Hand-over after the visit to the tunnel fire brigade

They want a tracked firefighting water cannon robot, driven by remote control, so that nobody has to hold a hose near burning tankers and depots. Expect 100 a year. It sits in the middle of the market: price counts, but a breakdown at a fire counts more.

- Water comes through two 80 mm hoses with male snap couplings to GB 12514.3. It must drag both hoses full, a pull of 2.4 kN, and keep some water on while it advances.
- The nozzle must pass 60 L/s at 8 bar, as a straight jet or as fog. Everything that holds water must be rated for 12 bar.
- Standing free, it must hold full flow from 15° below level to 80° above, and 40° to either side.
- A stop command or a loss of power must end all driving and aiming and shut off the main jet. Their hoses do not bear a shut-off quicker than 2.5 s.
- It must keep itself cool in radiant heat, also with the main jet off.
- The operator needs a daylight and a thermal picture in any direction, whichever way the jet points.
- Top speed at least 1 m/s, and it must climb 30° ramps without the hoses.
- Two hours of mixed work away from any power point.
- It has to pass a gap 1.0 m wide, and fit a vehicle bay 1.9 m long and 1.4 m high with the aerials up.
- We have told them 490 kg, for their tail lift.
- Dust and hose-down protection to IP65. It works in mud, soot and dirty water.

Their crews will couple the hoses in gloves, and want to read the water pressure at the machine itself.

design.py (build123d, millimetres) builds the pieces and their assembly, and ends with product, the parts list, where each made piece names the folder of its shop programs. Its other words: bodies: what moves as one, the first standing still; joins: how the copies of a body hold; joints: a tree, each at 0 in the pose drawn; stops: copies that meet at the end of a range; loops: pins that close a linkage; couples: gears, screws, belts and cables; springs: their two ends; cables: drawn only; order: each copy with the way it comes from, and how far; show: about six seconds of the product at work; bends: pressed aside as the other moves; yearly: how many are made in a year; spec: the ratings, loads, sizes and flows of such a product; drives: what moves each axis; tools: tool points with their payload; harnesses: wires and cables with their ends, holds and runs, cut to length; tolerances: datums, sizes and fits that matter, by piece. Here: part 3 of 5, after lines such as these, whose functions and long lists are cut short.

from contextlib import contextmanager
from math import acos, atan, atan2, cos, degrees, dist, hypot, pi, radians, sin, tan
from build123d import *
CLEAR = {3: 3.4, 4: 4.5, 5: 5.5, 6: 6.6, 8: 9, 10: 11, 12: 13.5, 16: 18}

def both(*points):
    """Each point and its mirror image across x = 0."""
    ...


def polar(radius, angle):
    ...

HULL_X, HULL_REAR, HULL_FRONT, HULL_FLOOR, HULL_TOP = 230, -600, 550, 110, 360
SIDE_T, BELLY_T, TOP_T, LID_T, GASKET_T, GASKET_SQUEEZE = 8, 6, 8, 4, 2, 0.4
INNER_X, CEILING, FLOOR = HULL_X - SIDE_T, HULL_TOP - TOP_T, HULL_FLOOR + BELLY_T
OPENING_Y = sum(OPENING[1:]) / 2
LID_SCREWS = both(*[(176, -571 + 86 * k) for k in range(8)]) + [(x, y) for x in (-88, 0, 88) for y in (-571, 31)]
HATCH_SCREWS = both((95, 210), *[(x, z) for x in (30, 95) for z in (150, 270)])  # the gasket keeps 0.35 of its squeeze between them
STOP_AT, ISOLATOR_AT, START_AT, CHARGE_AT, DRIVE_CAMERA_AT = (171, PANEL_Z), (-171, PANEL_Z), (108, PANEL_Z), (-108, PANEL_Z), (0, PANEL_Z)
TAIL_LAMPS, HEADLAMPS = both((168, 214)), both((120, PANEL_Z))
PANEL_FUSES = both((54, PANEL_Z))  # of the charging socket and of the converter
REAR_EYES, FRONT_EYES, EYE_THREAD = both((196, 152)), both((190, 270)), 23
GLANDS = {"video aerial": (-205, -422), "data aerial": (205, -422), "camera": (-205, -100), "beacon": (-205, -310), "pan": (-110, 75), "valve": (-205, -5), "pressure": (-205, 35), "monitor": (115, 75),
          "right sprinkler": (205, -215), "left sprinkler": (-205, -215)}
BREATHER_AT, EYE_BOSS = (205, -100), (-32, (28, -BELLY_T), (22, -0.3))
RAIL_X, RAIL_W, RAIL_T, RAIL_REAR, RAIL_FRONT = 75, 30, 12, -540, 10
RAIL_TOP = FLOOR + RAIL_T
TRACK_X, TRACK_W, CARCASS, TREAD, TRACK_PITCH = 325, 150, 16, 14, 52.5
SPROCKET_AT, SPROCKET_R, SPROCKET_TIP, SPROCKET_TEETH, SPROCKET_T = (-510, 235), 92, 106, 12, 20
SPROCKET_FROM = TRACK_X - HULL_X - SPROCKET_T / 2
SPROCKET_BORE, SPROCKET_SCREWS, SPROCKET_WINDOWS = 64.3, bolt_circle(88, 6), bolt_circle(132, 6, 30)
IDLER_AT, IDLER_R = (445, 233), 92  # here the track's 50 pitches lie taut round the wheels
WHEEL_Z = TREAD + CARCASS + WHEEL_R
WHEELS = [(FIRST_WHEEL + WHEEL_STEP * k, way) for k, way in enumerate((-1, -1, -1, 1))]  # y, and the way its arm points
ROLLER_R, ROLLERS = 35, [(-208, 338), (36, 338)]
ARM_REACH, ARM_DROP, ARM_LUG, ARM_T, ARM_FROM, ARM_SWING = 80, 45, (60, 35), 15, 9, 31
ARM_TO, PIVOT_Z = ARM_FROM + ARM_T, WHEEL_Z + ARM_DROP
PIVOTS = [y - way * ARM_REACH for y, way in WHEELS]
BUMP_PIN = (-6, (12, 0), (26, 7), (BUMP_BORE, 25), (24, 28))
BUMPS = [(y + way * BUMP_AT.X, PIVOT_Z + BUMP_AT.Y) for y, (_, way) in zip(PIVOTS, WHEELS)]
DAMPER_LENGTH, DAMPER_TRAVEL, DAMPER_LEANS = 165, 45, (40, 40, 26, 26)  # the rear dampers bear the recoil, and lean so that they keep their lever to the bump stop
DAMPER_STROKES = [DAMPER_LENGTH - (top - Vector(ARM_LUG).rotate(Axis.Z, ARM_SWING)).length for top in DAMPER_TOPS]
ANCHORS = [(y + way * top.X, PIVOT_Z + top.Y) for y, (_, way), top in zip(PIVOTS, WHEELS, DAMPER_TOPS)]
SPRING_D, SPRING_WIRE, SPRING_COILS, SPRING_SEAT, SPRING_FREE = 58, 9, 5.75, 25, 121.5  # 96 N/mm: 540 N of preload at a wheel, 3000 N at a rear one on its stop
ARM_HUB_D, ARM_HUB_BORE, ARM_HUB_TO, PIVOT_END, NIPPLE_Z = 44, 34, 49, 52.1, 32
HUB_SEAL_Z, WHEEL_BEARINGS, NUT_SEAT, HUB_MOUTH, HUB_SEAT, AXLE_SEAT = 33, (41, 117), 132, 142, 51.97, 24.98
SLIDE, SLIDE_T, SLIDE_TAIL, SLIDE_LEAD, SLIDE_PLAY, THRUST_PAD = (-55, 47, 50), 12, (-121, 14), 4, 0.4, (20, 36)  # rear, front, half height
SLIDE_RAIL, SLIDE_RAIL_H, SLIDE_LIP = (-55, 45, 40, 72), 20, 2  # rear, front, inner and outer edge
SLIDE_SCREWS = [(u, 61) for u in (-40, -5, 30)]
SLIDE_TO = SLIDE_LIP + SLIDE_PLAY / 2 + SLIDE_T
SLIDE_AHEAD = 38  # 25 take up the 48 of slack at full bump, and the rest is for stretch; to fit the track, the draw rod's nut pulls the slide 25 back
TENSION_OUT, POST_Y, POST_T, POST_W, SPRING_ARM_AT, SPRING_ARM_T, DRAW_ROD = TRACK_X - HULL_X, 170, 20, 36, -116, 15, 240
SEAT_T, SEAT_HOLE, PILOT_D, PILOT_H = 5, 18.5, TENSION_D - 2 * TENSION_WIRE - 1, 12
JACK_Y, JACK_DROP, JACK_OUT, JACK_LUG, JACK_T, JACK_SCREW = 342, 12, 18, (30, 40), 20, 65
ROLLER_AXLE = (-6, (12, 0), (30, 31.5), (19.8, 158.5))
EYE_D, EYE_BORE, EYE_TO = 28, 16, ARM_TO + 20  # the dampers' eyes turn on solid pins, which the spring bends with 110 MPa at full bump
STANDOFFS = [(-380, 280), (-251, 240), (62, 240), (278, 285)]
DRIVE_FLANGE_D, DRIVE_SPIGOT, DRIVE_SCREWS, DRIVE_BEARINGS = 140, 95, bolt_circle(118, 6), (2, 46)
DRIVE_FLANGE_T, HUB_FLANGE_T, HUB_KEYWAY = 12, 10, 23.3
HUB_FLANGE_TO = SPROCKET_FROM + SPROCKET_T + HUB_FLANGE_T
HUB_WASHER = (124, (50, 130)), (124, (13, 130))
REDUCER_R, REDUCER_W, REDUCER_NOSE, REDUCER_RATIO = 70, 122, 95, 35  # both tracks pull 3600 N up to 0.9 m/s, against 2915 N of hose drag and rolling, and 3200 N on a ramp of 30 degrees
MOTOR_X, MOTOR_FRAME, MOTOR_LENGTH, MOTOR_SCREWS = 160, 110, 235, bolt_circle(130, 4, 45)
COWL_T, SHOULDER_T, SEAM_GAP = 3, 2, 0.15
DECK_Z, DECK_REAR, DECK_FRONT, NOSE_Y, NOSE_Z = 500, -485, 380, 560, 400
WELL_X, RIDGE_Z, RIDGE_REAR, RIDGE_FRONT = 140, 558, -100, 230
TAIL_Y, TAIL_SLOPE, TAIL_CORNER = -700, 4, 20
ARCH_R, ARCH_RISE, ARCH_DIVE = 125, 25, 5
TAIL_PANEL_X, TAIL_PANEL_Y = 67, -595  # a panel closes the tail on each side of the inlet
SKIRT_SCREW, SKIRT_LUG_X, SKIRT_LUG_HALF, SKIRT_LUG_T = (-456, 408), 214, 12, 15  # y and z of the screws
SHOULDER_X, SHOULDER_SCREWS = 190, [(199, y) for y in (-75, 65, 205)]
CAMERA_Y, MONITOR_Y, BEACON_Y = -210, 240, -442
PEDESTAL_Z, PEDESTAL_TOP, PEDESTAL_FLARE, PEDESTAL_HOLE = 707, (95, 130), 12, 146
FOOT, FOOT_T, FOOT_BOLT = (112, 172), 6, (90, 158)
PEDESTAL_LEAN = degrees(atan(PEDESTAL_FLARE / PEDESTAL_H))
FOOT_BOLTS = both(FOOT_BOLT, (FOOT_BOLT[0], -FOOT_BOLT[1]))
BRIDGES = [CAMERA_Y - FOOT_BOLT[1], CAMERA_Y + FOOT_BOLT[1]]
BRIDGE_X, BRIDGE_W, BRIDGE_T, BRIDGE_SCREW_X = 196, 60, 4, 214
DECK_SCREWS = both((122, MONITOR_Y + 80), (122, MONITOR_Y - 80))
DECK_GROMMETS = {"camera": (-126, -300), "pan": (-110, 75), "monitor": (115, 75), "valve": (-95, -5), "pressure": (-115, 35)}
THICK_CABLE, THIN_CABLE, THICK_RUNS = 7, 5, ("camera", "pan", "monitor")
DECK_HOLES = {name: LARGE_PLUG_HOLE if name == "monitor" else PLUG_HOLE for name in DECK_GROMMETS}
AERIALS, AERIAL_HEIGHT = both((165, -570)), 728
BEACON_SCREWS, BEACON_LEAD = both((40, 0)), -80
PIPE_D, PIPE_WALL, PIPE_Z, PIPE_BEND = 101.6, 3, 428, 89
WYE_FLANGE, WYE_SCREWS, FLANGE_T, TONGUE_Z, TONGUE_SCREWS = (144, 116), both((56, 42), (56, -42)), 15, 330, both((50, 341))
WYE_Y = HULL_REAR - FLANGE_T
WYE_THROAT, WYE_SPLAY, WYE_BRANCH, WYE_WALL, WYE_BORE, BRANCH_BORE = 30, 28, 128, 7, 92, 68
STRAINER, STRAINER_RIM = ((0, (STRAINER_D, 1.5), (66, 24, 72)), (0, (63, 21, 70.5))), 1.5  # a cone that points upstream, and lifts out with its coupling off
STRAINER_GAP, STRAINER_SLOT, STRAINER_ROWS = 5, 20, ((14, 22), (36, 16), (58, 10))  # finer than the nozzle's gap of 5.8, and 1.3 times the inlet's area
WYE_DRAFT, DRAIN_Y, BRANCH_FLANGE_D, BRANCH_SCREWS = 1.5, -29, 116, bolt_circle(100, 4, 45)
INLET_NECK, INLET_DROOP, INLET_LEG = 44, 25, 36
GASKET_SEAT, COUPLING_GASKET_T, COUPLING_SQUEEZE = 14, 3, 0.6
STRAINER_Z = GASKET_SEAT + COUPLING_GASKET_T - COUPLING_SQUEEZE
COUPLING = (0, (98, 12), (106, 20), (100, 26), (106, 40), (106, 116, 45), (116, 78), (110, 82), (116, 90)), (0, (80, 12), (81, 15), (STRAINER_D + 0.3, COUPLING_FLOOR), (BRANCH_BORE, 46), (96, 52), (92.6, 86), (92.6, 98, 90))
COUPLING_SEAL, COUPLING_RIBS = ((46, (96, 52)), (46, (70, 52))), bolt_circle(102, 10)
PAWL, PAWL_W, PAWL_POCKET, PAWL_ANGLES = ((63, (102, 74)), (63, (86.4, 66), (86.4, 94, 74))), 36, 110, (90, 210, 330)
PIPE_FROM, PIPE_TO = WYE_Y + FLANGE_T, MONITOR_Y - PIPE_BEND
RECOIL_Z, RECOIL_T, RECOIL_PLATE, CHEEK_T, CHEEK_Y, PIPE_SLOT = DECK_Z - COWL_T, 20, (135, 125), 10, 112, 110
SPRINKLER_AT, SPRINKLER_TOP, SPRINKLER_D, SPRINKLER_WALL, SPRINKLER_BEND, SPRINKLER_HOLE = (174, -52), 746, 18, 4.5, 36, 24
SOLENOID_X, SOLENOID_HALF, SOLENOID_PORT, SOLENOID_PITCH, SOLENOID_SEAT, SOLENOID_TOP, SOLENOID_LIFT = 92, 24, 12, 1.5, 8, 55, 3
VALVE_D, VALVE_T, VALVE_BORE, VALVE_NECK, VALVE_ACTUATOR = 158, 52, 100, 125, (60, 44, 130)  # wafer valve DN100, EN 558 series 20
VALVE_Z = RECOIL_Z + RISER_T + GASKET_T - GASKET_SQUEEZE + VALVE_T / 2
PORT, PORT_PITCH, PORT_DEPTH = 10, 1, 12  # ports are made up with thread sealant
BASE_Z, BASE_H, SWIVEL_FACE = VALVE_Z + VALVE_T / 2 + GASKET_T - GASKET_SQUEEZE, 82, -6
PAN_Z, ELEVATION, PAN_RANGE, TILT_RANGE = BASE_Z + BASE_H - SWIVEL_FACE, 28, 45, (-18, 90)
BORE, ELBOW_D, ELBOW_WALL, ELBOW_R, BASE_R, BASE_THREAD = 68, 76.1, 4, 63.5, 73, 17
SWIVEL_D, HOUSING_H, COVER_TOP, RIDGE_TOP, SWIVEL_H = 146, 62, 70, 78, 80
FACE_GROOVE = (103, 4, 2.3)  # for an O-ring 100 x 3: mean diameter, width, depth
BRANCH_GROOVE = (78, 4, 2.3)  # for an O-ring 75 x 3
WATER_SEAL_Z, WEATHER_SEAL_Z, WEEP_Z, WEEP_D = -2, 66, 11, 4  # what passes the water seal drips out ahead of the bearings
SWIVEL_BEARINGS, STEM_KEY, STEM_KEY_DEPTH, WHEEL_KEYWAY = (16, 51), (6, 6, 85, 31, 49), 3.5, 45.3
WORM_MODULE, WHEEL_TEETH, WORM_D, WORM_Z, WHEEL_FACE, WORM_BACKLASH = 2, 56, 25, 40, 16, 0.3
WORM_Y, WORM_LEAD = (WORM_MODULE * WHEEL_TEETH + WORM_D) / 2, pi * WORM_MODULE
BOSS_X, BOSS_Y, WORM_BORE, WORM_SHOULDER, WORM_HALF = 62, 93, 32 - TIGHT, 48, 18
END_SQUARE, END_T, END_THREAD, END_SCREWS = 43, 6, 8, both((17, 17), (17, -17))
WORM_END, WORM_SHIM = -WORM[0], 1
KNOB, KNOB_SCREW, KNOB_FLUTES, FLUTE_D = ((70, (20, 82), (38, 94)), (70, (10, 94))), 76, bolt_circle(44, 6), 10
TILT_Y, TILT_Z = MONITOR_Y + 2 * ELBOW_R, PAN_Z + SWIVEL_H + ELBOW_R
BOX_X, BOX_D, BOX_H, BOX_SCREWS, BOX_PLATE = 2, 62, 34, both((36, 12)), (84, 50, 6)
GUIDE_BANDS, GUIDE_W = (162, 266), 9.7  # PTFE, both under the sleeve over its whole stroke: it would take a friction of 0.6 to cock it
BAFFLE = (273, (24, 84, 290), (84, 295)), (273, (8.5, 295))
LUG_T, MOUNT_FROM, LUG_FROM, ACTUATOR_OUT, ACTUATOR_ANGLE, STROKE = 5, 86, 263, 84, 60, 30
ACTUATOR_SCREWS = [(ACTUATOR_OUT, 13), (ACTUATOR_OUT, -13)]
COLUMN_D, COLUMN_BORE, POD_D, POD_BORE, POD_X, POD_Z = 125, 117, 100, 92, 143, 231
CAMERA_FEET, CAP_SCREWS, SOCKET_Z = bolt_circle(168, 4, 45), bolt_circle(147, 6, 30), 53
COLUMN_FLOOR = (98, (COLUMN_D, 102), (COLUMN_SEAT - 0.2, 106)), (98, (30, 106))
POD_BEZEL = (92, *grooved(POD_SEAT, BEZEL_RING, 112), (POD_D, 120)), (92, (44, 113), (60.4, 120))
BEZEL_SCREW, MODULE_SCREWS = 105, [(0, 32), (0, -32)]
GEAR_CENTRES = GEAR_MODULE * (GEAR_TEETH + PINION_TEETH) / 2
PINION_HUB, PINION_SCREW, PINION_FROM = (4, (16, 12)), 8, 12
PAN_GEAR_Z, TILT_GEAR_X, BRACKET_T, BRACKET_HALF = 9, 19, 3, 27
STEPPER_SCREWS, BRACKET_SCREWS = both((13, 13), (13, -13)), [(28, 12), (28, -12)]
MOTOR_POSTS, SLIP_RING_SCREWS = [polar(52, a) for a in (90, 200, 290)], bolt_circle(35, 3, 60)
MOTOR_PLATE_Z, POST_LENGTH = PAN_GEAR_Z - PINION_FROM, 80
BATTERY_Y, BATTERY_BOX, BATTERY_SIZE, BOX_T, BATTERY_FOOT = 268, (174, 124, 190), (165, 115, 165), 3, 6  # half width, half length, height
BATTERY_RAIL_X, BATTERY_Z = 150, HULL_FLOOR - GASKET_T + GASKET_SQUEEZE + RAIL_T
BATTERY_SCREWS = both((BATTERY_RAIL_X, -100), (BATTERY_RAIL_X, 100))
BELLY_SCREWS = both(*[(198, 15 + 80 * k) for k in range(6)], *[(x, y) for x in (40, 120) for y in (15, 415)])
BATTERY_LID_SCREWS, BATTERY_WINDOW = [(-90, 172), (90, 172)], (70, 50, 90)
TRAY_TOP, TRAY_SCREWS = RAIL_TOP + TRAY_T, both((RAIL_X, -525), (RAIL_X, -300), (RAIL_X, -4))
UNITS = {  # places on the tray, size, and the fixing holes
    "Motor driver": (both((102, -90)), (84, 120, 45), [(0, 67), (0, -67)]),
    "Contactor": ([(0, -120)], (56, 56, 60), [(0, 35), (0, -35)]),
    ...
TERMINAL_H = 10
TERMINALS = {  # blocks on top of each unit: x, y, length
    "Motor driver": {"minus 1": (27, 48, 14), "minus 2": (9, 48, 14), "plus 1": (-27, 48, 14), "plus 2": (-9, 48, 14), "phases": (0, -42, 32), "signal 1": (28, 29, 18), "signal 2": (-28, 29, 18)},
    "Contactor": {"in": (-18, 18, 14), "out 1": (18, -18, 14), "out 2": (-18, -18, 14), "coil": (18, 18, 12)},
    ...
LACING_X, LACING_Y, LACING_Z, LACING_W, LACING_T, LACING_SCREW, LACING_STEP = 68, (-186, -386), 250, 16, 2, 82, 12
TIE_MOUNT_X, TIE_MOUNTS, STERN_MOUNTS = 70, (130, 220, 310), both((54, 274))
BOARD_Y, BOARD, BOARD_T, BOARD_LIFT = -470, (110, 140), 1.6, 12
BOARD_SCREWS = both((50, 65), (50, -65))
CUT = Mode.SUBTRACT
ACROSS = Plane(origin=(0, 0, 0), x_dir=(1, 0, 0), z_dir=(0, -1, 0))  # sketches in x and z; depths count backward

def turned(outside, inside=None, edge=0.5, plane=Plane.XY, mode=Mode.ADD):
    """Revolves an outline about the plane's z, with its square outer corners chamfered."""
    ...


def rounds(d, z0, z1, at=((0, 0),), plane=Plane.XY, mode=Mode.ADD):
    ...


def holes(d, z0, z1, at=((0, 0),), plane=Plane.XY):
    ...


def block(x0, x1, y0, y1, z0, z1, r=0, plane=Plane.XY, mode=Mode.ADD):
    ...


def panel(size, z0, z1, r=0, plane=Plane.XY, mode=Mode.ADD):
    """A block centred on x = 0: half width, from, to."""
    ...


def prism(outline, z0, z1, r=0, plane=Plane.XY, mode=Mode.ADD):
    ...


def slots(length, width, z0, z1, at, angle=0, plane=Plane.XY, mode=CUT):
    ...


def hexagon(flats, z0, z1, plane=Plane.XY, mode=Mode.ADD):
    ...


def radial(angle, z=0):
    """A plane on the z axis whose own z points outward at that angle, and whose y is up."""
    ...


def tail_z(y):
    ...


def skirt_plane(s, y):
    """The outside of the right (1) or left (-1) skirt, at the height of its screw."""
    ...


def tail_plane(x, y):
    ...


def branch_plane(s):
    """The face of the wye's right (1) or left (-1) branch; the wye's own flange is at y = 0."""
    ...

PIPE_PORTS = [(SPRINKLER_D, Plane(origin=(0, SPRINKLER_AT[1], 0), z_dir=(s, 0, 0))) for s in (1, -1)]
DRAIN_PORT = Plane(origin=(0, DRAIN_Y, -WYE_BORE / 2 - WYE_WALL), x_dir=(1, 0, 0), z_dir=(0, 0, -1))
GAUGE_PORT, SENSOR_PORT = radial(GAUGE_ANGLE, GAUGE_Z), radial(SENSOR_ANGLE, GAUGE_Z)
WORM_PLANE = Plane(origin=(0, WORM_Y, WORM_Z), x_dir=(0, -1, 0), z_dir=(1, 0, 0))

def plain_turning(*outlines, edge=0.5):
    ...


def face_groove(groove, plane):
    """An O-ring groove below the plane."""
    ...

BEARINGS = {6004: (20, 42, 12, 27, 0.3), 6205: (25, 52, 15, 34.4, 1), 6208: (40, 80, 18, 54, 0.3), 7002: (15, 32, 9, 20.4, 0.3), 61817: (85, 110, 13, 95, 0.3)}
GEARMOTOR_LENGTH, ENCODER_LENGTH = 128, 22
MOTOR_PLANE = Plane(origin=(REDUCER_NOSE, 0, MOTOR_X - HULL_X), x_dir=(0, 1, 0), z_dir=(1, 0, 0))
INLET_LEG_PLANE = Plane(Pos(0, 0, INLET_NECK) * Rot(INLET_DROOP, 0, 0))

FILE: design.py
def make_swivel_inlet():
    def waterway(d, mode):
        rounds(d, 0, INLET_NECK, mode=mode)
        with Locations(Pos(0, 0, INLET_NECK) * Rot(0, 0, 90)):
            Sphere(d / 2 + 1, mode=mode)
        rounds(d, 0, INLET_LEG + 14, plane=INLET_LEG_PLANE, mode=mode)

    with BuildPart() as inlet:
        rounds(BRANCH_FLANGE_D, 0, 10)
        waterway(78, Mode.ADD)
        turned((19, (98, INLET_LEG), (80, INLET_LEG + 14)), edge=0, plane=INLET_LEG_PLANE)
        block(-60, 60, -7, 7, 21, INLET_LEG - 2, 3, INLET_LEG_PLANE)
        waterway(BRANCH_BORE, CUT)
        holes(CLEAR[6], 0, 10, BRANCH_SCREWS)
        face_groove(BRANCH_GROOVE, -Plane.XY)
    return inlet.part


def pawl_sector(*outlines):
    with BuildPart() as sector:
        turned(*outlines, edge=0)
        block(0, PAWL_POCKET, -PAWL_W / 2, PAWL_W / 2, 0, PAWL_POCKET, mode=Mode.INTERSECT)
    return sector.part


def make_hose_coupling():
    start, (_, end) = PAWL[0]
    pocket = pawl_sector((start, (PAWL_POCKET, end)), PAWL[1])
    with BuildPart() as coupling:
        turned(*COUPLING, edge=0.8)
        rounds(10, 14, 38, COUPLING_RIBS)
        add([Rot(0, 0, angle) * pocket for angle in PAWL_ANGLES], mode=CUT)
    return coupling.part


def make_coupling_pawl():
    return pawl_sector(*PAWL)


def make_coupling_seal():
    return plain_turning(*COUPLING_SEAL, edge=0)


def make_strainer():
    with BuildPart() as strainer:
        turned(STRAINER[0], edge=0)
        turned(STRAINER[1], edge=0, mode=CUT)
        for z, count in STRAINER_ROWS:
            with Locations((0, 0, z)), PolarLocations(25, count, 180 / count):
                Box(30, STRAINER_GAP, STRAINER_SLOT, mode=CUT)
    return strainer.part


def make_water_valve_body():
    with BuildPart() as body:
        rounds(VALVE_D, -VALVE_T / 2, VALVE_T / 2)
        turned((0, (36, VALVE_NECK - 10), (65, VALVE_NECK)), edge=0, plane=ACROSS)
        holes(VALVE_BORE, -VALVE_T, VALVE_T)
        holes(14.1, -68.1, VALVE_NECK, plane=ACROSS)
    return body.part


def make_water_valve_disc():
    with BuildPart() as disc:
        turned((-8, (30, VALVE_BORE - 0.2, -1.5), (VALVE_BORE - 0.2, 1.5), (VALVE_BORE - 0.2, 30, 8)), edge=0, plane=radial(0).rotated((90, 0, 0)))
        rounds(14, -68, VALVE_NECK + 20, plane=ACROSS)
    return disc.part


def make_valve_actuator():
    x, z, length = VALVE_ACTUATOR
    with BuildPart() as actuator:
        panel((x, -z, z), VALVE_NECK, VALVE_NECK + length, 12, ACROSS)
        holes(14.1, VALVE_NECK, VALVE_NECK + 20.1, plane=ACROSS)
    return actuator.part


def make_sprinkler_valve():
    with BuildPart() as valve:
        panel((SOLENOID_HALF, -13, 13), -13, 17, 2)
        panel((16, -15, 15), 17, SOLENOID_TOP, 4)
        for s in (1, -1):
            holes(SPRINKLER_D, s * SOLENOID_HALF, s * (SOLENOID_HALF - SOLENOID_PORT), plane=Plane.YZ)
        holes(6, -SOLENOID_HALF, -5, plane=Plane.YZ)
        holes(6, -2.5, SOLENOID_HALF, plane=Plane.YZ)
        holes(4, 0, SOLENOID_SEAT, [(-7.5, 0), (0, 0)])
        turned((SOLENOID_SEAT, (20, 14), (9.1, 40 + SOLENOID_LIFT)), edge=0, mode=CUT)
    return valve.part


def make_valve_plunger():
    return plain_turning((SOLENOID_SEAT, (9, 40)), edge=0)


def make_sprinkler_head():
    """Its cap turns the water outward and down onto cowl and tracks, 160 below the camera windows."""
    with BuildPart() as head:
        turned((-8, (PORT, 0), (11, 18), (15, 22), (9, 26), (13, 30), (9, 36), (15, 39)), edge=0)
        turned((35, (15, 36)), (35, (14, 11, 36)), edge=0)
        hexagon(13, 0, 10)
        holes(4, -8, 35.5)
        for angle in (0, 90):
            holes(3, -5, 5, plane=radial(angle, 33.5))
    return head.part


def make_drain_cock():
    with BuildPart() as cock:
        turned((-7, (PORT, 0), (12, 22), (8, 32)), edge=0)
        hexagon(13, 0, 6)
        block(-2, 2, 0, 16, 12, 16)
        block(-12, 12, 14, 17, 10, 18)
    return cock.part


def make_pressure_sensor():
    with BuildPart() as sensor:
        turned((-9, (PORT, 0), (20, 42), (10, 50)), edge=0)
        hexagon(22, 0, 8)
    return sensor.part


def make_gauge_union():
    with BuildPart() as union:
        turned((65, (PORT, BASE_R), (12, 79)), edge=0)
        hexagon(14, BASE_R, 77)
        hexagon(14, 78, 86)
        holes(6, 76, 86)
    return union.part


def make_pressure_gauge():
    with BuildPart() as gauge:
        turned((76, (6, 87), (13, 98)), edge=0)
        block(-5, 5, 0, 34, 88, 97)
        rounds(56, 80, 104, [(0, 58)])
        holes(48, 101, 104, [(0, 58)])
    return gauge.part


def make_gauge_dial():
    with BuildPart() as dial:
        rounds(48, 101, 102.5, [(0, 58)])
        for angle in range(-45, 226, 30):
            slots(6, 1, 102, 103, [Vector(0, 58) + Vector(polar(19, angle))], angle)
        prism([(-3, 52), (1, 51), (5, 76)], 102.5, 103.5)
    return dial.part


def make_monitor_gearmotor():
    with BuildPart() as motor:
        turned((-BOSS_X - GEARMOTOR_LENGTH, (36, -170), (40, -112), (38, -108), (40, -BOSS_X), (31.9, -WORM_END)), edge=0.8)
        panel((END_SQUARE / 2, -END_SQUARE / 2, END_SQUARE / 2), -BOSS_X - 6, -BOSS_X, 3)
        holes(CLEAR[4], -BOSS_X - 6, -BOSS_X, END_SCREWS)
        turned((-85, (10.1, -60), (26, -WORM_END)), edge=0, mode=CUT)
    return motor.part


def make_monitor_encoder():
    """Geared and absolute: 0.5 to 4.5 V span 128 degrees of the axis, also after the knob has turned it without power."""
    return plain_turning((-BOSS_X - GEARMOTOR_LENGTH - ENCODER_LENGTH, (38, -BOSS_X - GEARMOTOR_LENGTH)), edge=0.8)


def make_gearmotor_shaft():
    with BuildPart() as shaft:
        rounds(10, -84.9, -57.5)
        block(-4.3, 4.3, -2.45, 2.45, -58, -50)
    return shaft.part


BOX_PORTS = {"supply": -20, "nozzle": 40, "tilt": 130}


def make_junction_box():
    with BuildPart() as box:
        turned((0, (BOX_D - 4, BOX_H - 8), (BOX_D, BOX_H)), edge=1)
        slots(82, 12, 0, 5, [(0, BOX_SCREWS[0][1])], mode=Mode.ADD)
        holes(CLEAR[4], 0, 5, BOX_SCREWS)
        for name, angle in BOX_PORTS.items():
            rounds(17 if name == "supply" else 12, 20, 40, plane=radial(angle, 17))
    return box.part


def make_nozzle_actuator():
    at = [(ACTUATOR_OUT, 0)]
    with BuildPart() as actuator:
        block(ACTUATOR_OUT - 22, ACTUATOR_OUT + 28, -24, 24, MOUNT_FROM + LUG_T, 225, 8)
        rounds(24, 225, 250, at)
        holes(12.1, 170, 250, at)
        holes(18.1, 170, 180 + STROKE, at)
        holes(5, MOUNT_FROM, MOUNT_FROM + 18, ACTUATOR_SCREWS)
    return actuator.part


def make_actuator_rod():
    with BuildPart() as rod:
        turned((170, (18, 180), (12, LUG_FROM)), edge=0, plane=Plane(Pos(ACTUATOR_OUT, 0, 0)))
        holes(6, LUG_FROM - 14, LUG_FROM, [(ACTUATOR_OUT, 0)])
    return rod.part


def make_camera_stepper():
    with BuildPart() as stepper:
        block(-18, 18, -18, 18, -26, 0, 3)
        block(-20, 8, 17, 45, -28, -0.5, 2)
        holes(6.1, -15, 0)
        holes(3, -7, 0, STEPPER_SCREWS)
    return stepper.part


def make_stepper_shaft():
    with BuildPart() as shaft:
        turned((-14.9, (5.99, 20)), edge=0.3)
        block(2.5, 3, -3, 3, 4, 20, mode=CUT)
    return shaft.part


def make_slip_ring():
    with BuildPart() as ring:
        turned((-30, (22, -6), (42, 0)), edge=0)
        holes(8.1, -15, 0)
        holes(3, -6, 0, SLIP_RING_SCREWS)
    return ring.part


def make_slip_ring_rotor():
    return plain_turning((-14.9, (8, 12), (9.9, 22)), edge=0)


def make_home_sensor():
    return plain_turning((-25, (5, 0)), edge=0)


def make_camera_module():
    back = POD_BEZEL[0][0]
    with BuildPart() as module:
        block(-24, 24, -24, 24, back - 56, back - 3, 3)
        block(-20, 20, -38, 38, back - 3, back, 5)
        turned((back, (38, back + 18)), (back, (20, 32, back + 18)), edge=0)
        holes(CLEAR[4], back - 3, back, MODULE_SCREWS)
    return module.part


def make_pod_window():
    return plain_turning((113, (60, 118)), edge=0)


def make_beacon_base():
    with BuildPart() as base:
        turned((0, (110, 48), (118, 72)), edge=2)
        block(-98, -40, -26, 26, 0, 50, 6)
        turned((40, (54, 62)), (40, (10, 56), (10, 42, 62)), edge=1, plane=radial(-90, 30))
        holes(6, 0, 14, BEACON_SCREWS)
    return base.part


def dome(radius, z0, z1):
    """Half the section of a domed cylinder, in x and z."""
    with BuildSketch(Plane.XZ) as section:
        with BuildLine():
            Polyline((0, z1 + radius), (0, z0), (radius, z0), (radius, z1))
            CenterArc((0, z1), radius, 0, 90)
        make_face()
    return section.sketch

def make_beacon_lens():
    with BuildPart() as lens:
        revolve(dome(45, 72, 118), Axis.Z)
    return lens.part


def make_beacon_guard():
    with BuildPart() as bow:
        extrude(dome(55, 72, 126), 1.5, both=True)
        extrude(dome(52, 72, 126), 1.5, both=True, mode=CUT)
    with BuildPart() as guard:
        with PolarLocations(0, 6):
            add(bow.part)
        rounds(24, 176, 182)
        for z in (94, 118):
            turned((z, (112, z + 3)), (z, (103, z + 3)), edge=0)
    return guard.part


def make_whip_antenna():
    with BuildPart() as antenna:
        turned((-14, (12, 0), (20, 5), (20, 10, 16)), edge=0)
        turned((12, (8, 26), (4, 108), (7, 122), (4, 312), (9, 348), (3, AERIAL_HEIGHT)), edge=0, plane=Plane(Rot(-TAIL_SLOPE, 0, 0)))
    return antenna.part


PANEL_DEPTH = 36


def panel_device(*front):
    """A unit for a 22.5 panel hole."""
    return plain_turning((-PANEL_DEPTH, (20, -16), (22, 0), *front), edge=0)


def make_stop_button():
    return panel_device((30, 8), (20, 16), (46, 24), (46, 30, 30))


def make_start_button():
    return panel_device((32, 4), (32, 26, 7), (16, 10))


def make_charging_socket():
    return panel_device((32, 4), (28, 14), (12, 17))


def make_panel_fuse_holder():
    return panel_device((28, 4), (22, 16))


def make_driving_camera():
    return panel_device((34, 26), (34, 22, 32))


def make_headlamp():
    return panel_device((44, 66, 22), (70, 40), (62, 40, 45))


def make_battery_isolator():
    with BuildPart() as isolator:
        panel((25, -20, 20), -PANEL_DEPTH, -BELLY_T, 4)
        rounds(22, -BELLY_T, 14)
        block(-4, 4, -10, 10, 14, 40, 2)
    return isolator.part


def make_tail_lamp():
    return plain_turning((-18, (12, 0), (50, 10), (50, 30, 18)), edge=0)


def make_battery_module():
    x, y, top = BATTERY_SIZE
    with BuildPart() as module:
        block(-x, x, -y, y, BOX_T, top, 4)
        slots(2 * y - 6, 2, top - 5, top, [(-110 + 20 * k, 0) for k in range(12)], 90)
        for u, v in BATTERY_SCREWS:
            block(u - 18, u + 18, v - 18, v + 18, BOX_T + BATTERY_FOOT, top, mode=CUT)
        holes(CLEAR[8], 0, top, BATTERY_SCREWS)
    return module.part


def make_battery_manager():
    with BuildPart() as unit:
        block(-60, 60, -100, 40, BATTERY_SIZE[2], 182, 3)
    return unit.part


def make_charge_diode():
    """It lets current into the pack only, so that the charging lead and socket are dead without a charger."""
    with BuildPart() as unit:
        block(-125, -75, -100, -40, BATTERY_SIZE[2], 182, 3)
    return unit.part


def make_tray_unit(name, fins=0):
    _, (x, y, z), fixings = UNITS[name]
    with BuildPart() as unit:
        panel((x / 2, -y / 2, y / 2), 0, z, 3)
        slots(dist(*fixings) + 12, 14, 0, 4, [(0, 0)], 90 if fixings[0][1] else 0, mode=Mode.ADD)
        holes(CLEAR[4], 0, 4, fixings)
        for u, v, length in TERMINALS[name].values():
            block(u - length / 2, u + length / 2, v - 7, v + 7, z, z + TERMINAL_H)
        if fins:
            slots(y / 3, 3, z - 6, z, [(7 * (k - (fins - 1) / 2), 0) for k in range(fins)], 90)
    return unit.part


def make_tie_mount():
    with BuildPart() as mount:
        panel((10, -10, 10), 0, 1.5, 2)
        panel((4, -5, 5), 1.5, 5)
        panel((5, -3, 3), 1.5, 3.5, mode=CUT)
    return mount.part


def make_motor_post():
    with BuildPart() as post:
        hexagon(7, 0, POST_LENGTH)
        rounds(4, POST_LENGTH, POST_LENGTH + 5)
        holes(4, 0, 10)
    return post.part


def make_camera_socket():
    with BuildPart() as socket:
        rounds(12, -9, 12)
        hexagon(17, 0, 4)
    return socket.part


# ---- Assembly: each copy's place, body, joins and step ----
# Screws that don't come coated with thread lock get it from the bottle; it also seals the holes that are tapped through a wall.
# Drive housings, hub retainers, swivel covers, worm caps and gearmotors are bedded in flange sealant, which isn't drawn
UP, DOWN, AHEAD, ASTERN, RIGHT = (0, 0, 1), (0, 0, -1), (0, 1, 0), (0, -1, 0), (1, 0, 0)
HERE, FLIP = Location(), Rot(180, 0, 0)
SIDES = {"right": 1, "left": -1}
places, glands, grommets, bodies, joins, steps = {}, {}, {}, {"hull": []}, [], [[]]
joints, loops, couples, springs, stops, bends, drives = [], [], [], [], [], [], []


def numbers(vector):
    return [round(v, 4) for v in Vector(vector)]


def point(place, *at):
    return numbers((place * Pos(*at)).position)


def way_of(place, way=UP):
    return numbers((place * Pos(*way)).position - place.position)


def along(place, z):
    return place * Pos(0, 0, z)


def frame(origin, x, z):
    return Location(Plane(origin, x, z))


def put(piece, place, body="hull", way=None, travel=80, **more):
    """Adds a copy, or several that come the same way. weld=, press= and the like name what it is joined to."""
    many = place if isinstance(place, list) else [place]
    names = [f"{piece}-{len(places.get(piece, [])) + k + 1}" for k in range(len(many))]
    places.setdefault(piece, []).extend(many)
    bodies.setdefault(body, []).extend(names)
    for kind in ("weld", "press", "glue", "snap", "crimp"):
        others = more.pop(kind, [])
        joins.extend([name, other, kind] for name in names for other in ([others] if isinstance(others, str) else others))
    if more.pop("with_last", False):
        steps[-1][-1]["put"] += names
    else:
        steps[-1].append({"put": list(names), **(more if "path" in more or "in_place" in more else {"from": way or way_of(many[0]), "travel": travel, **more})})
    return names if isinstance(place, list) else names[0]


def fasten(piece, face, points, body="hull", flip=False, travel=50, singly=False, **more):
    seats = [face * Pos(*p) * (FLIP if flip else HERE) for p in points]
    for place in seats if singly else [seats]:
        put(piece, place, body, travel=travel, **more)


@contextmanager
def aside(group, way=UP, travel=500, path=None):
    """What is put inside is built on the bench, and then goes in as one."""
    steps.append([])
    yield
    built = steps.pop()
    steps[-1] += [{"group": group, "steps": built}, {"put": ["@" + group], **({"path": path} if path else {"from": way, "travel": travel})}]


def bearing(number, at, way, housing, shaft, travel=150, on_shaft="press"):
    """housing and shaft are each a body and the copies that grip the ring; glue is retaining compound."""
    put(f"Bearing {number} outer ring", at, housing[0], way, travel, press=housing[1])
    put(f"Bearing {number} inner ring", at, shaft[0], with_last=True, **{on_shaft: shaft[1]})


def next_copy(piece):
    return f"{piece}-{len(places.get(piece, [])) + 1}"


def joint(name, on, at, axis, kind="hinge", **more):
    joints.append({"name": name, "type": kind, "on": on, "moves": name, "at": numbers(at.position), "axis": axis, **more})


def hull_face(s, y, z):
    return frame((s * HULL_X, y, z), AHEAD, (s, 0, 0))


def outrigger(s, y):
    """For a plate that stands out from the hull's side at the idler's height: x outward, y up."""
    return frame((s * HULL_X, y, IDLER_AT[1]), (s, 0, 0), (0, -s, 0))


def upright(x):
    return Location(Plane.YZ.offset(x))


REAR_WALL, FRONT_WALL = Location(ACROSS.offset(-HULL_REAR)), frame((0, HULL_FRONT, 0), (-1, 0, 0), AHEAD)
HEAD = Pos(0, CAMERA_Y, PEDESTAL_Z)
PAN = Pos(0, MONITOR_Y, PAN_Z)
TILT = frame((-ELBOW_R - SWIVEL_H, TILT_Y, TILT_Z), AHEAD, RIGHT)
JET = frame((0, TILT_Y, TILT_Z), RIGHT, (0, *polar(1, ELEVATION)))
ACTUATOR = JET * Rot(0, 0, ACTUATOR_ANGLE)
BOX_SEAT = frame((BOX_X, MONITOR_Y - ELBOW_D / 2, TILT_Z), RIGHT, ASTERN)
JUNCTION = along(BOX_SEAT, BOX_PLATE[2])
SENSOR = Pos(0, MONITOR_Y, BASE_Z) * along(Location(SENSOR_PORT), BASE_R)
VALVE = Pos(0, MONITOR_Y, VALVE_Z)
SOLENOIDS = {side: frame((s * SOLENOID_X, SPRINKLER_AT[1], PIPE_Z), (s, 0, 0), ASTERN) for side, s in SIDES.items()}
COLUMN_MOUNT = HEAD * Pos(-30, 0, COLUMN_FLOOR[0][-1][1]) * Rot(0, 0, 90)
PAN_STEPPER = HEAD * Pos(GEAR_CENTRES, 0, MOTOR_PLATE_Z)
TILT_STEPPER = HEAD * frame((TILT_GEAR_X - PINION_FROM, 0, POD_Z + GEAR_CENTRES), AHEAD, RIGHT)


def weld_hull():
    belly = put("Belly", HERE)
    put("Floor rail", [Pos(s * RAIL_X, 0, FLOOR) for s in SIDES.values()], travel=300, weld=belly)
    bow = put("Bow plate", HERE, weld=belly)
    sides = [put("Hull side", upright(s * (HULL_X - SIDE_T / 2)), way=(s, 0, 0), weld=[belly, bow]) for s in SIDES.values()]
    fasten("Eye boss", REAR_WALL, REAR_EYES, way=AHEAD, weld=belly)
    fasten("Weld nut M8", along(REAR_WALL, -BELLY_T), TONGUE_SCREWS, flip=True, weld=belly)
    top = put("Hull top", Pos(0, 0, CEILING), weld=[belly, bow, *sides])
    cheeks = put("Recoil cheek", [Location(ACROSS.offset(-MONITOR_Y + s * CHEEK_Y)) for s in (1, -1)], way=UP, weld=top)
    put("Recoil plate", Pos(0, MONITOR_Y, RECOIL_Z), weld=cheeks)
    for s, side in zip(SIDES.values(), sides):
        put("Pivot pin", [hull_face(s, y, PIVOT_Z) for y in PIVOTS], weld=side)
        put("Bump pin", [hull_face(s, *at) for at in BUMPS], weld=side)
        put("Roller axle", [hull_face(s, *at) for at in ROLLERS], weld=side)
        put("Damper boss", [hull_face(s, *at) for at in ANCHORS], weld=side)
        put("Jack lug", frame((s * HULL_X, JACK_Y, IDLER_AT[1] - JACK_DROP), (s, 0, 0), AHEAD), way=(s, 0, 0), weld=side)
        put("Spring post", outrigger(s, POST_Y + POST_T / 2), way=(s, 0, 0), weld=side)
        put("Skirt lug", Pos(0, SKIRT_SCREW[0]) * Rot(0, 0, 90 - 90 * s), weld=top)
        put("Plate standoff", [hull_face(s, *at) for at in STANDOFFS], weld=side)


def cable_size(name):
    return THICK_CABLE if name in THICK_RUNS else THIN_CABLE


def fit_walls():
    for piece, wall, points, nut in (
        ("Emergency stop button", REAR_WALL, [STOP_AT], "Panel nut M22"),
        ("Start button", REAR_WALL, [START_AT], "Panel nut M22"),
        ("Charging socket", REAR_WALL, [CHARGE_AT], "Panel nut M22"),
        ("Panel fuse holder", REAR_WALL, PANEL_FUSES, "Panel nut M22"),
        ("Driving camera", REAR_WALL, [DRIVE_CAMERA_AT], "Panel nut M22"),
        ("Driving camera", FRONT_WALL, [DRIVE_CAMERA_AT], "Panel nut M22"),
        ("Headlamp", FRONT_WALL, HEADLAMPS[::-1], "Panel nut M22"),
        ("Tail lamp", REAR_WALL, TAIL_LAMPS, "Thin nut M12"),
    ):
        fasten(piece, wall, points)
        for x, z in points:
            put(nut, wall * Pos(x, z, -BELLY_T) * FLIP, path=[[0, OPENING_Y - wall.position.Y, 0], [-point(wall, x, z)[0] / 2, 0, 10], [0, 0, 300]])
    fasten("Battery isolator", REAR_WALL, [ISOLATOR_AT], path=[[0, 150, 0], [150, 0, 0], [0, 0, 150]])
    fasten("Panel nut M22", REAR_WALL, [ISOLATOR_AT])
    fasten("Towing eye", REAR_WALL, REAR_EYES)
    fasten("Towing eye", FRONT_WALL, FRONT_EYES)
    for name, at in GLANDS.items():
        glands[name] = put(f"Cable gland {cable_size(name)}", Pos(*at, HULL_TOP))
    put("Breather", Pos(*BREATHER_AT, HULL_TOP))
    for y in TIE_MOUNTS:
        put("Tie mount", Pos(TIE_MOUNT_X, y, CEILING) * FLIP, path=[[0, 0, -20], [0, OPENING_Y - y, 0], [0, 0, 100]], glue="Hull top-1")
    for at in STERN_MOUNTS:
        put("Tie mount", REAR_WALL * Pos(*at, -BELLY_T) * FLIP * Rot(0, 0, 90), path=[[0, 100, 0], [0, 0, 200]], glue="Belly-1")


def hang_wheel(name, carrier, at, wheel):
    """A sealed wheel, built on the bench and slid onto the stub axle of its carrier."""
    out, inward = way_of(at), way_of(at, DOWN)
    with aside(name, out, 200):
        hub = put(wheel, at, name)
        bearing(6205, along(at, WHEEL_BEARINGS[0]), inward, (name, hub), (carrier, []))
        put("Hub seal", along(at, HUB_SEAL_Z), name, inward, press=hub)
        put("Wheel spacer", at, carrier, travel=150)
        bearing(6205, along(at, WHEEL_BEARINGS[1]), out, (name, hub), (carrier, []))
    put("Washer M20", along(at, NUT_SEAT), carrier)
    put("Locknut M20", along(at, NUT_SEAT + 3), carrier)
    put("Hub cap", along(at, HUB_MOUTH), name, press=hub)
    joint(name, carrier, along(at, TRACK_X - HULL_X), RIGHT)


def retain(at, body):
    put("Hub retainer", at, body)
    put("Hex bolt M12x25 with thread lock", along(at, HUB_WASHER[0][-1][1]), body)


def fit_jack(s):
    jack = frame((s * (HULL_X + JACK_OUT), IDLER_AT[0] + SLIDE[0], IDLER_AT[1] - JACK_DROP), UP, ASTERN)
    put("Jack nut M12", along(jack, IDLER_AT[0] + SLIDE[0] - JACK_Y), way=(s, 0, 0))
    put("Jack screw M12x65", along(jack, JACK_SCREW), travel=70)


def fit_rail(at, way):
    put("Slide rail", at, way=way, travel=30)
    fasten("Button screw M8x30 with thread lock", along(at, SLIDE_RAIL_H), SLIDE_SCREWS)


def fit_idler(side, s):
    """The slide goes in along its lower rail; the draw rod's nut pulls it back against the spring, and is run out again once the track is on."""
    slide, seat, arm_y, k = f"{side} idler slide", hull_face(s, *IDLER_AT), IDLER_AT[0] + SPRING_ARM_AT, list(SIDES).index(side) + 1
    upper, lower = (seat, seat * Pos(sum(SLIDE_RAIL[:2]), 0) * Rot(0, 0, 180))[::s]
    on_line = lambda y, way: frame((s * TRACK_X, y, IDLER_AT[1]), UP, way)
    fit_rail(lower, (s, 0, 0))
    put("Spring seat", on_line(POST_Y + POST_T, AHEAD))
    spring = put("Idler spring", on_line(POST_Y + POST_T + SEAT_T, AHEAD))
    with aside(slide, AHEAD, 300):
        plate = put("Slide block", upright(s * (HULL_X + SLIDE_TO - SLIDE_T / 2)) * Pos(*IDLER_AT), slide)
        put("Thrust pad", seat * Pos(SLIDE[0], -s * JACK_DROP, SLIDE_TO), slide, weld=plate)
        put("Idler axle", seat, slide, weld=plate)
        put("Spring arm", outrigger(s, arm_y + SPRING_ARM_T / 2), slide, (s, 0, 0), weld=plate)
        put("Draw rod", on_line(arm_y + SPRING_ARM_T, ASTERN), slide)
        put("Spring pilot", on_line(arm_y, ASTERN), slide, travel=DRAW_ROD)
        put("Nut M12", on_line(arm_y - PILOT_H, ASTERN), slide, travel=DRAW_ROD)
    nut = put("Locknut M12", on_line(POST_Y - SLIDE_AHEAD, ASTERN), slide, travel=30)
    fit_rail(upper, UP)
    hang_wheel(f"{side} idler", slide, seat, "Idler wheel")
    joint(slide, "hull", along(seat, SLIDE_TO - SLIDE_T / 2), AHEAD, "slide", range=[0, SLIDE_AHEAD])
    springs.append({"copy": spring, "from": ["hull", [s * TRACK_X, POST_Y + POST_T + SEAT_T, IDLER_AT[1]]], "to": [slide, [s * TRACK_X, arm_y - SEAT_T, IDLER_AT[1]]]})
    stops.extend([{"joint": slide, "at": 0, "between": [plate, f"Jack screw M12x65-{k}"]}, {"joint": slide, "at": SLIDE_AHEAD, "between": [nut, f"Spring post-{k}"]}])


def fit_suspension(side, s):
    out = (s, 0, 0)
    for k, ((y, way), pivot_y, bump_at, anchor_at, stroke) in enumerate(zip(WHEELS, PIVOTS, BUMPS, ANCHORS, DAMPER_STROKES), 1):
        arm, damper, rod = (f"{side} {part} {k}" for part in ("arm", "damper", "damper rod"))
        pivot, hub = hull_face(s, pivot_y, PIVOT_Z), hull_face(s, y, WHEEL_Z)
        lug, anchor = (along(hull_face(s, *at), ARM_TO) for at in ((pivot_y + way * ARM_LUG[0], PIVOT_Z + ARM_LUG[1]), anchor_at))
        bump = put("Bump stop", along(hull_face(s, *bump_at), BUMP_PIN[2][1]))
        with aside(arm, out, 250):
            plate = put("Suspension arm", frame(point(pivot, 0, 0, ARM_FROM + ARM_T / 2), (0, way, 0), (way, 0, 0)), arm)
            put("Stub axle", hub, arm, weld=plate)
            put("Damper pin", along(lug, -ARM_TO), arm, (-s, 0, 0), weld=plate)
            eye = put("Arm hub", pivot * Rot(0, 0, -90 * s), arm, weld=plate)
            put("Arm bush", pivot, arm, (-s, 0, 0), press=eye)
            put("Arm bush", along(pivot, ARM_FROM + ARM_HUB_TO) * FLIP, arm, out, press=eye)
            put("Grease nipple", pivot * along(Location(radial(-90 * s, NIPPLE_Z)), ARM_HUB_D / 2), arm)
            hang_wheel(f"{side} road wheel {k}", arm, hub, "Road wheel")
        retain(along(pivot, PIVOT_END - HUB_WASHER[0][0]), "hull")
        strut = frame(point(lug, 0, 0, 10), RIGHT, anchor.position - lug.position)
        with aside(damper, out, 250):
            tube = put("Damper body", strut, damper)
            piston = put("Damper rod", strut, rod, with_last=True)
            spring = put("Suspension spring", along(strut, SPRING_SEAT), damper, way_of(strut, DOWN), 170)
            put("Spring collar", strut, rod, way_of(strut, DOWN))
        for pin, carrier in ((lug, arm), (anchor, "hull")):
            put("Damper washer", along(pin, EYE_TO - ARM_TO), carrier, travel=200)
            put("Button screw M8x16 with thread lock", along(pin, EYE_TO - ARM_TO + 2), carrier, travel=200)
        joint(arm, "hull", along(pivot, ARM_FROM), (way, 0, 0), range=[0, ARM_SWING])
        joint(damper, "hull", along(anchor, 10), RIGHT)
        joint(rod, damper, strut, way_of(strut), "slide", range=[0, stroke])
        loops.append({"between": [rod, arm], "at": numbers(strut.position), "axis": RIGHT})
        springs.append({"copy": spring, "from": [rod, point(strut, 0, 0, SPRING_SEAT)], "to": [damper, point(strut, 0, 0, DAMPER_LENGTH - SPRING_SEAT)]})
        stops.extend([{"joint": arm, "at": ARM_SWING, "between": [plate, bump]}, {"joint": arm, "at": 0, "between": [piston, tube]}])
    for k, at in enumerate(ROLLERS, 1):
        seat, roller = hull_face(s, *at), f"{side} return roller {k}"
        put("Return roller", seat, roller, travel=200)
        put("Roller washer", along(seat, ROLLER_AXLE[-1][1]))
        put("Button screw M8x16 with thread lock", along(seat, ROLLER_AXLE[-1][1] + 2))
        joint(roller, "hull", along(seat, TRACK_X - HULL_X), RIGHT)


def fit_battery():
    seat, under = Pos(0, BATTERY_Y, BATTERY_Z), Pos(0, 0, BATTERY_Z - RAIL_T - LID_T)
    walls = [seat * frame((s * BATTERY_BOX[0], 0, 0), (0, s, 0), (s, 0, 0)) for s in SIDES.values()]
    put("Belly gasket", Pos(0, 0, HULL_FLOOR - GASKET_T), way=DOWN)
    with aside("battery", DOWN, 300):
        hatch = put("Belly hatch", under)
        fasten("Battery rail", along(seat, -RAIL_T), both((BATTERY_RAIL_X, 0)), weld=hatch)
        box = put("Battery box", seat)
        for wall in walls:
            fasten("Clinch nut M6", along(wall, -BOX_T), BATTERY_LID_SCREWS, flip=True, press=box)
        put("Battery module", seat, travel=220)
        put("Battery manager", seat, with_last=True)
        put("Charge diode", seat, with_last=True)
        fasten("Cap screw M8x20 with thread lock", along(seat, BOX_T + BATTERY_FOOT), BATTERY_SCREWS, travel=220)
        put("Battery lid", seat)
        for wall in walls:
            fasten("Button screw M6x12 with thread lock", along(wall, BOX_T + 0.1), BATTERY_LID_SCREWS)
    fasten("Button screw M6x12 with thread lock", under, BELLY_SCREWS, flip=True)


def fit_drive(side, s):
    out, inward, at = (s, 0, 0), (-s, 0, 0), hull_face(s, *SPROCKET_AT)
    drive, rotor, flange = f"{side} track drive", f"{side} motor rotor", at * Location(MOTOR_PLANE)
    with aside(f"{side} gearmotor", path=[[-s * 80, 0, 0], [0, 40, 0], [0, 0, 400]]):
        put("Reducer case", at)
        output = put("Reducer output", at, drive, with_last=True)
        pinion = put("Reducer input", flange, rotor, with_last=True)
        motor = put("Drive motor", flange)
        spindle = put("Drive motor shaft", flange, rotor, with_last=True, press=pinion)
        fasten("Cap screw M8x25", along(flange, 12), MOTOR_SCREWS, travel=260)
    with aside(f"{side} output", out, 320):
        housing = put("Drive housing", at)
        put("Drive seal", along(at, 66), press=housing)
        shaft = next_copy("Drive shaft")
        bearing(6208, along(at, DRIVE_BEARINGS[1]), inward, ("hull", housing), (drive, shaft))
        put("Drive shaft", at, drive, inward, 200)
        bearing(6208, along(at, DRIVE_BEARINGS[0]), inward, ("hull", housing), (drive, shaft))
        put("Key 10x8x70", at, drive, AHEAD)
        put("Key 12x8x45", at, drive, path=[[0, 6, 0], [s * 60, 0, 0]])
    fasten("Cap screw M10x35", along(at, DRIVE_FLANGE_T), DRIVE_SCREWS, travel=200)
    with aside(f"{side} sprocket", out, 200):
        put("Sprocket hub", at, drive)
        sprocket = put("Sprocket", along(at, SPROCKET_FROM), drive, inward)
        fasten("Cap screw M10x30", along(at, HUB_FLANGE_TO), SPROCKET_SCREWS, drive)
    retain(at, drive)
    track = put("Rubber track", Pos(s * TRACK_X, 0, 0), in_place="wound")  # an endless belt: it is hung over the wheels with the idler drawn back, and the sprocket slides on inside it
    bends.append([track, f"Idler wheel-{len(places['Rubber track'])}"])
    joint(drive, "hull", along(at, TRACK_X - HULL_X), RIGHT)
    joint(rotor, "hull", flange, AHEAD)
    couples.append({"follows": rotor, "drive": drive, "ratio": s * REDUCER_RATIO, "between": [pinion, output], "unit": True})
    for name, copies in bodies.items():
        for wheel in copies:
            if name.startswith(side) and wheel.startswith(("Road wheel", "Idler wheel", "Return roller")):
                couples.append({"follows": name, "drive": drive, "between": [wheel, sprocket], "belt": track})
    drives.append({"joint": drive, "by": [motor, spindle], "rated": 180, "peak": 300, "speed": 617, "brake": True})


def fit_electrics():
    with aside("tray"):
        tray = put("Equipment tray", Pos(0, 0, RAIL_TOP))
        fasten("Board standoff", Pos(0, BOARD_Y, RAIL_TOP), BOARD_SCREWS, way=DOWN, press=tray)
        for y in LACING_Y:
            put("Lacing bridge", Pos(0, y, 0), travel=150)
            fasten("Cap screw M4x6", Pos(0, y, TRAY_TOP + LACING_T), both((LACING_SCREW, 0)), travel=150)
        for unit, (seats, _, fixings) in UNITS.items():
            for x, y in seats:
                put(unit, Pos(x, y, TRAY_TOP))
                fasten("Cap screw M4x8", Pos(x, y, TRAY_TOP + 4), fixings, travel=80)
    fasten("Button screw M6x12 with thread lock", Pos(0, 0, TRAY_TOP), TRAY_SCREWS, travel=400)
    put("Controller board", Pos(0, BOARD_Y, RAIL_TOP + BOARD_LIFT), path=[[0, 0, 40], [0, -260, 0]])
    fasten("Cap screw M3x8", Pos(0, BOARD_Y, RAIL_TOP + BOARD_LIFT + BOARD_T), BOARD_SCREWS)


def close_hull():
    for gasket, cover, face, screws in (("Lid gasket", "Hull lid", Pos(0, 0, HULL_TOP), LID_SCREWS), ("Hatch gasket", "Hatch", REAR_WALL, HATCH_SCREWS)):
        put(gasket, face)
        put(cover, along(face, GASKET_T - GASKET_SQUEEZE))
        fasten("Button screw M6x12 with thread lock", along(face, GASKET_T - GASKET_SQUEEZE + LID_T), screws)

def fit_manifold():
    axis, wye = Pos(0, 0, PIPE_Z), Pos(0, WYE_Y, PIPE_Z)
    face = wye * Location(ACROSS)
    with aside("manifold"):
        pipe = put("Main pipe", axis)
        elbow = put("Riser elbow", frame((0, PIPE_TO, PIPE_Z), UP, AHEAD), weld=pipe)
        put("Riser flange", Pos(0, MONITOR_Y, RECOIL_Z), weld=elbow)
        put("Pipe flange", face, weld=pipe)
        for _, port in PIPE_PORTS:
            put("Sprinkler nipple", axis * Location(port), weld=pipe)
        for side, s in SIDES.items():
            valve, at = f"{side} sprinkler valve", SOLENOIDS[side]
            case = put("Sprinkler valve", at, way=(s, 0, 0))
            plunger = put("Valve plunger", at, valve, with_last=True)
            put("Sprinkler pipe", Pos(0, SPRINKLER_AT[1], PIPE_Z) * Rot(0, 0, 90 - 90 * s), way=(s, 0, 0))
            joint(valve, "hull", along(at, SOLENOID_SEAT), ASTERN, "slide", range=[0, SOLENOID_LIFT])
            drives.append({"joint": valve, "by": [case, plunger], "rated": 20, "peak": 20, "speed": 100})
        put("O-ring 100x3", along(face, -FACE_GROOVE[2] / 2))
        put("Inlet wye", wye, way=ASTERN)
        put("Drain cock", wye * Location(DRAIN_PORT))
        fasten("Cap screw M10x30", along(face, -FLANGE_T), WYE_SCREWS, flip=True, singly=True)
        for s, colour in zip(SIDES.values(), ("Red", "Blue")):
            branch = wye * Location(branch_plane(s))
            leg = along(branch * Location(INLET_LEG_PLANE), INLET_LEG)
            put("O-ring 75x3", along(branch, BRANCH_GROOVE[2] / 2))
            put("Swivel inlet", branch)
            fasten("Hex bolt M6x20", along(branch, 10), BRANCH_SCREWS, travel=21, singly=True)
            put("Coupling gasket", along(leg, GASKET_SEAT - COUPLING_SQUEEZE / 2))
            put("Strainer", along(leg, STRAINER_Z))
            put("Coupling gasket", along(leg, STRAINER_Z + STRAINER_RIM - COUPLING_SQUEEZE / 2), travel=100)
            put(f"{colour} hose coupling", leg, travel=120)
            put("Coupling seal", leg, with_last=True)
            put("Coupling pawl", [leg * Rot(0, 0, angle) for angle in PAWL_ANGLES], with_last=True)
    fasten("Cap screw M8x30", along(REAR_WALL, FLANGE_T), TONGUE_SCREWS)


def fit_cowl():
    top, under = Pos(0, 0, DECK_Z), Pos(0, 0, DECK_Z - COWL_T)
    for k, y in enumerate(BRIDGES, 1):
        with aside(f"bridge {k}"):
            bridge = put("Deck bridge", Pos(0, y, 0))
            fasten("Weld nut M10", along(under, -BRIDGE_T), both((FOOT_BOLT[0], y)), flip=True, weld=bridge)
        fasten("Button screw M8x12", Pos(0, 0, HULL_TOP + BRIDGE_T), both((BRIDGE_SCREW_X, y)))
    with aside("cowl"):
        deck = put("Deck", HERE)
        sides = []
        for side, s in SIDES.items():
            with aside(f"{side} cowl side", travel=250):
                sides.append(put(f"{side.title()} cowl side", HERE, weld=deck))
                fasten("Clinch nut M6", Pos(0, 0, RIDGE_Z - COWL_T), [(s * x, y) for x, y in SHOULDER_SCREWS], flip=True, travel=220, press=sides[-1])
        tail = put("Tail hood", HERE, way=ASTERN, weld=[deck, *sides])
        put("Pipe hood", Pos(0, TAIL_Y, tail_z(TAIL_Y)) * Rot(-ARCH_DIVE, 0, 0) * Pos(0, 0, ARCH_RISE), weld=tail)
        put("Tail panel", [Pos(0, TAIL_PANEL_Y) * Rot(0, 0, 90 - 90 * s) * Location(ACROSS) for s in SIDES.values()], way=DOWN, travel=150, weld=tail)
        put("Beacon base", top * Pos(0, BEACON_Y))
        put("Beacon lens", top * Pos(0, BEACON_Y), with_last=True)
        put("Beacon guard", top * Pos(0, BEACON_Y), with_last=True)
        fasten("Button screw M6x12 with thread lock", under * Pos(0, BEACON_Y), BEACON_SCREWS, flip=True)
        for at in AERIALS:
            put("Whip antenna", Location(tail_plane(*at)))
            put("Thin nut M12", along(Location(tail_plane(*at)), -COWL_T) * FLIP)
    for name, at in DECK_GROMMETS.items():
        grommets[name] = put(f"Split grommet {cable_size(name)}x{DECK_HOLES[name]}", top * Pos(*at))
    fasten("Button screw M8x16 with thread lock", top, DECK_SCREWS, travel=80)
    for s in SIDES.values():
        put("Button screw M8x16 with thread lock", Location(skirt_plane(s, SKIRT_SCREW[0])))
    with aside("pedestal"):
        shell = put("Pedestal", Pos(0, CAMERA_Y, 0))
        fasten("Clinch nut M6", along(HEAD, -COWL_T), CAMERA_FEET, flip=True, travel=220, press=shell)
        walls = [put("Pedestal side", HEAD * upright(s * PEDESTAL_TOP[0]) * Rot(-s * PEDESTAL_LEAN, 0, 0) * Pos(0, 0, -s * COWL_T / 2), way=(s, 0, 0), weld=shell) for s in SIDES.values()]
        put("Pedestal foot", top * Pos(0, CAMERA_Y), way=DOWN, weld=[shell, *walls])
    fasten("Cap screw M10x25", top * Pos(0, CAMERA_Y, FOOT_T), FOOT_BOLTS)
    fasten("Grommet", Pos(0, 0, RIDGE_Z), both(SPRINKLER_AT), travel=220)
    fasten("Sprinkler head", Pos(0, 0, SPRINKLER_TOP), both(SPRINKLER_AT))


def build_swivel(at, fixed, link, stem, off_middle=0):
    """The worm-driven swivel, threaded onto the stem of the link that it turns."""
    tip, worm, line = way_of(at, DOWN), f"{link} worm", at * Location(WORM_PLANE)
    housing = next_copy("Swivel housing")
    put("Stop lug", at * Rot(0, 0, off_middle), link, way_of(at, ASTERN), weld=stem)
    with aside(f"{link} cover", tip, 120):
        cover = put("Swivel cover", at, fixed)
        put("Weather seal", along(at, WEATHER_SEAL_Z), fixed, press=cover)
    bearing(61817, along(at, SWIVEL_BEARINGS[1]), tip, (fixed, cover), (link, stem))
    put("Key 6x6x18", at, link, way_of(at, RIGHT))
    wheel = put("Worm wheel", at, link, tip)
    bearing(61817, along(at, SWIVEL_BEARINGS[0]), tip, (fixed, housing), (link, stem))
    put("Circlip 85", along(at, SWIVEL_BEARINGS[0] - 2.9), link, tip, snap=stem)
    put("Swivel housing", at, fixed, tip)
    put("Swivel seal", along(at, WATER_SEAL_Z), fixed, tip, press=housing)
    screw = put("Worm", line, worm, travel=130, lead=WORM_LEAD, at=numbers(line.position))
    bearing(7002, along(line, WORM_SHOULDER), way_of(line), (fixed, housing), (worm, screw), 60)
    bearing(7002, along(line, -WORM_SHOULDER - BEARINGS[7002][2]), way_of(line, DOWN), (fixed, housing), (worm, screw), 60)
    put("Worm shims", along(line, WORM_END), fixed)
    with aside(f"{link} cap", way_of(line), 80):
        put("Worm seal", along(line, 58.2), fixed, way_of(line, DOWN), press=put("Worm cap", line, fixed))
    fasten("Cap screw M4x12", along(line, BOSS_X + 6), END_SCREWS, fixed)
    put("Override knob", line, worm)
    put("Set screw M5x5 with thread lock", line * along(Location(radial(0, KNOB_SCREW)), 9.98), worm, travel=8)
    motor = put("Monitor gearmotor", line, fixed, way_of(line, DOWN))
    shaft = put("Gearmotor shaft", line, worm, with_last=True)
    put("Monitor encoder", line, fixed, with_last=True)
    fasten("Cap screw M4x12", along(line, -BOSS_X - 6), END_SCREWS, fixed, flip=True, travel=150)
    joint(worm, fixed, line, way_of(line))
    couples.append({"follows": worm, "drive": link, "ratio": WHEEL_TEETH, "between": [screw, wheel]})
    drives.append({"joint": link, "by": [motor, shaft], "rated": 110, "peak": 150, "speed": 10})


def build_nozzle():
    link, sleeve = "monitor tilt", "nozzle sleeve"
    put("Baffle stem", JET, link)
    put("Actuator mount", ACTUATOR, link, travel=200)
    put("O-ring 76x2", along(JET, 116.35), link, travel=200)
    put("Nozzle body", JET, link, travel=200)
    put("O-ring 95x3", along(JET, 254), link)
    put("Guide band", [along(JET, z + 0.1) for z in GUIDE_BANDS], link, in_place="wound")
    put("Baffle", JET, link)
    put("Button screw M8x35 with thread lock", along(JET, BAFFLE[0][-1][1]), link)
    case = put("Nozzle actuator", ACTUATOR, link, travel=220)
    rod = put("Actuator rod", ACTUATOR, sleeve, with_last=True)
    fasten("Cap screw M5x16", along(ACTUATOR, MOUNT_FROM), ACTUATOR_SCREWS, link, flip=True)
    put("Pattern sleeve", JET, sleeve, travel=120)
    put("Sleeve lug", ACTUATOR, sleeve)
    put("Fog ring", JET, sleeve)
    fasten("Button screw M6x12 with thread lock", along(ACTUATOR, LUG_FROM + LUG_T), [(ACTUATOR_OUT, 0)], sleeve)
    joint(sleeve, link, along(JET, LUG_FROM), way_of(JET), "slide", range=[0, STROKE])
    drives.append({"joint": sleeve, "by": [case, rod], "rated": 600, "peak": 1000, "speed": 6})
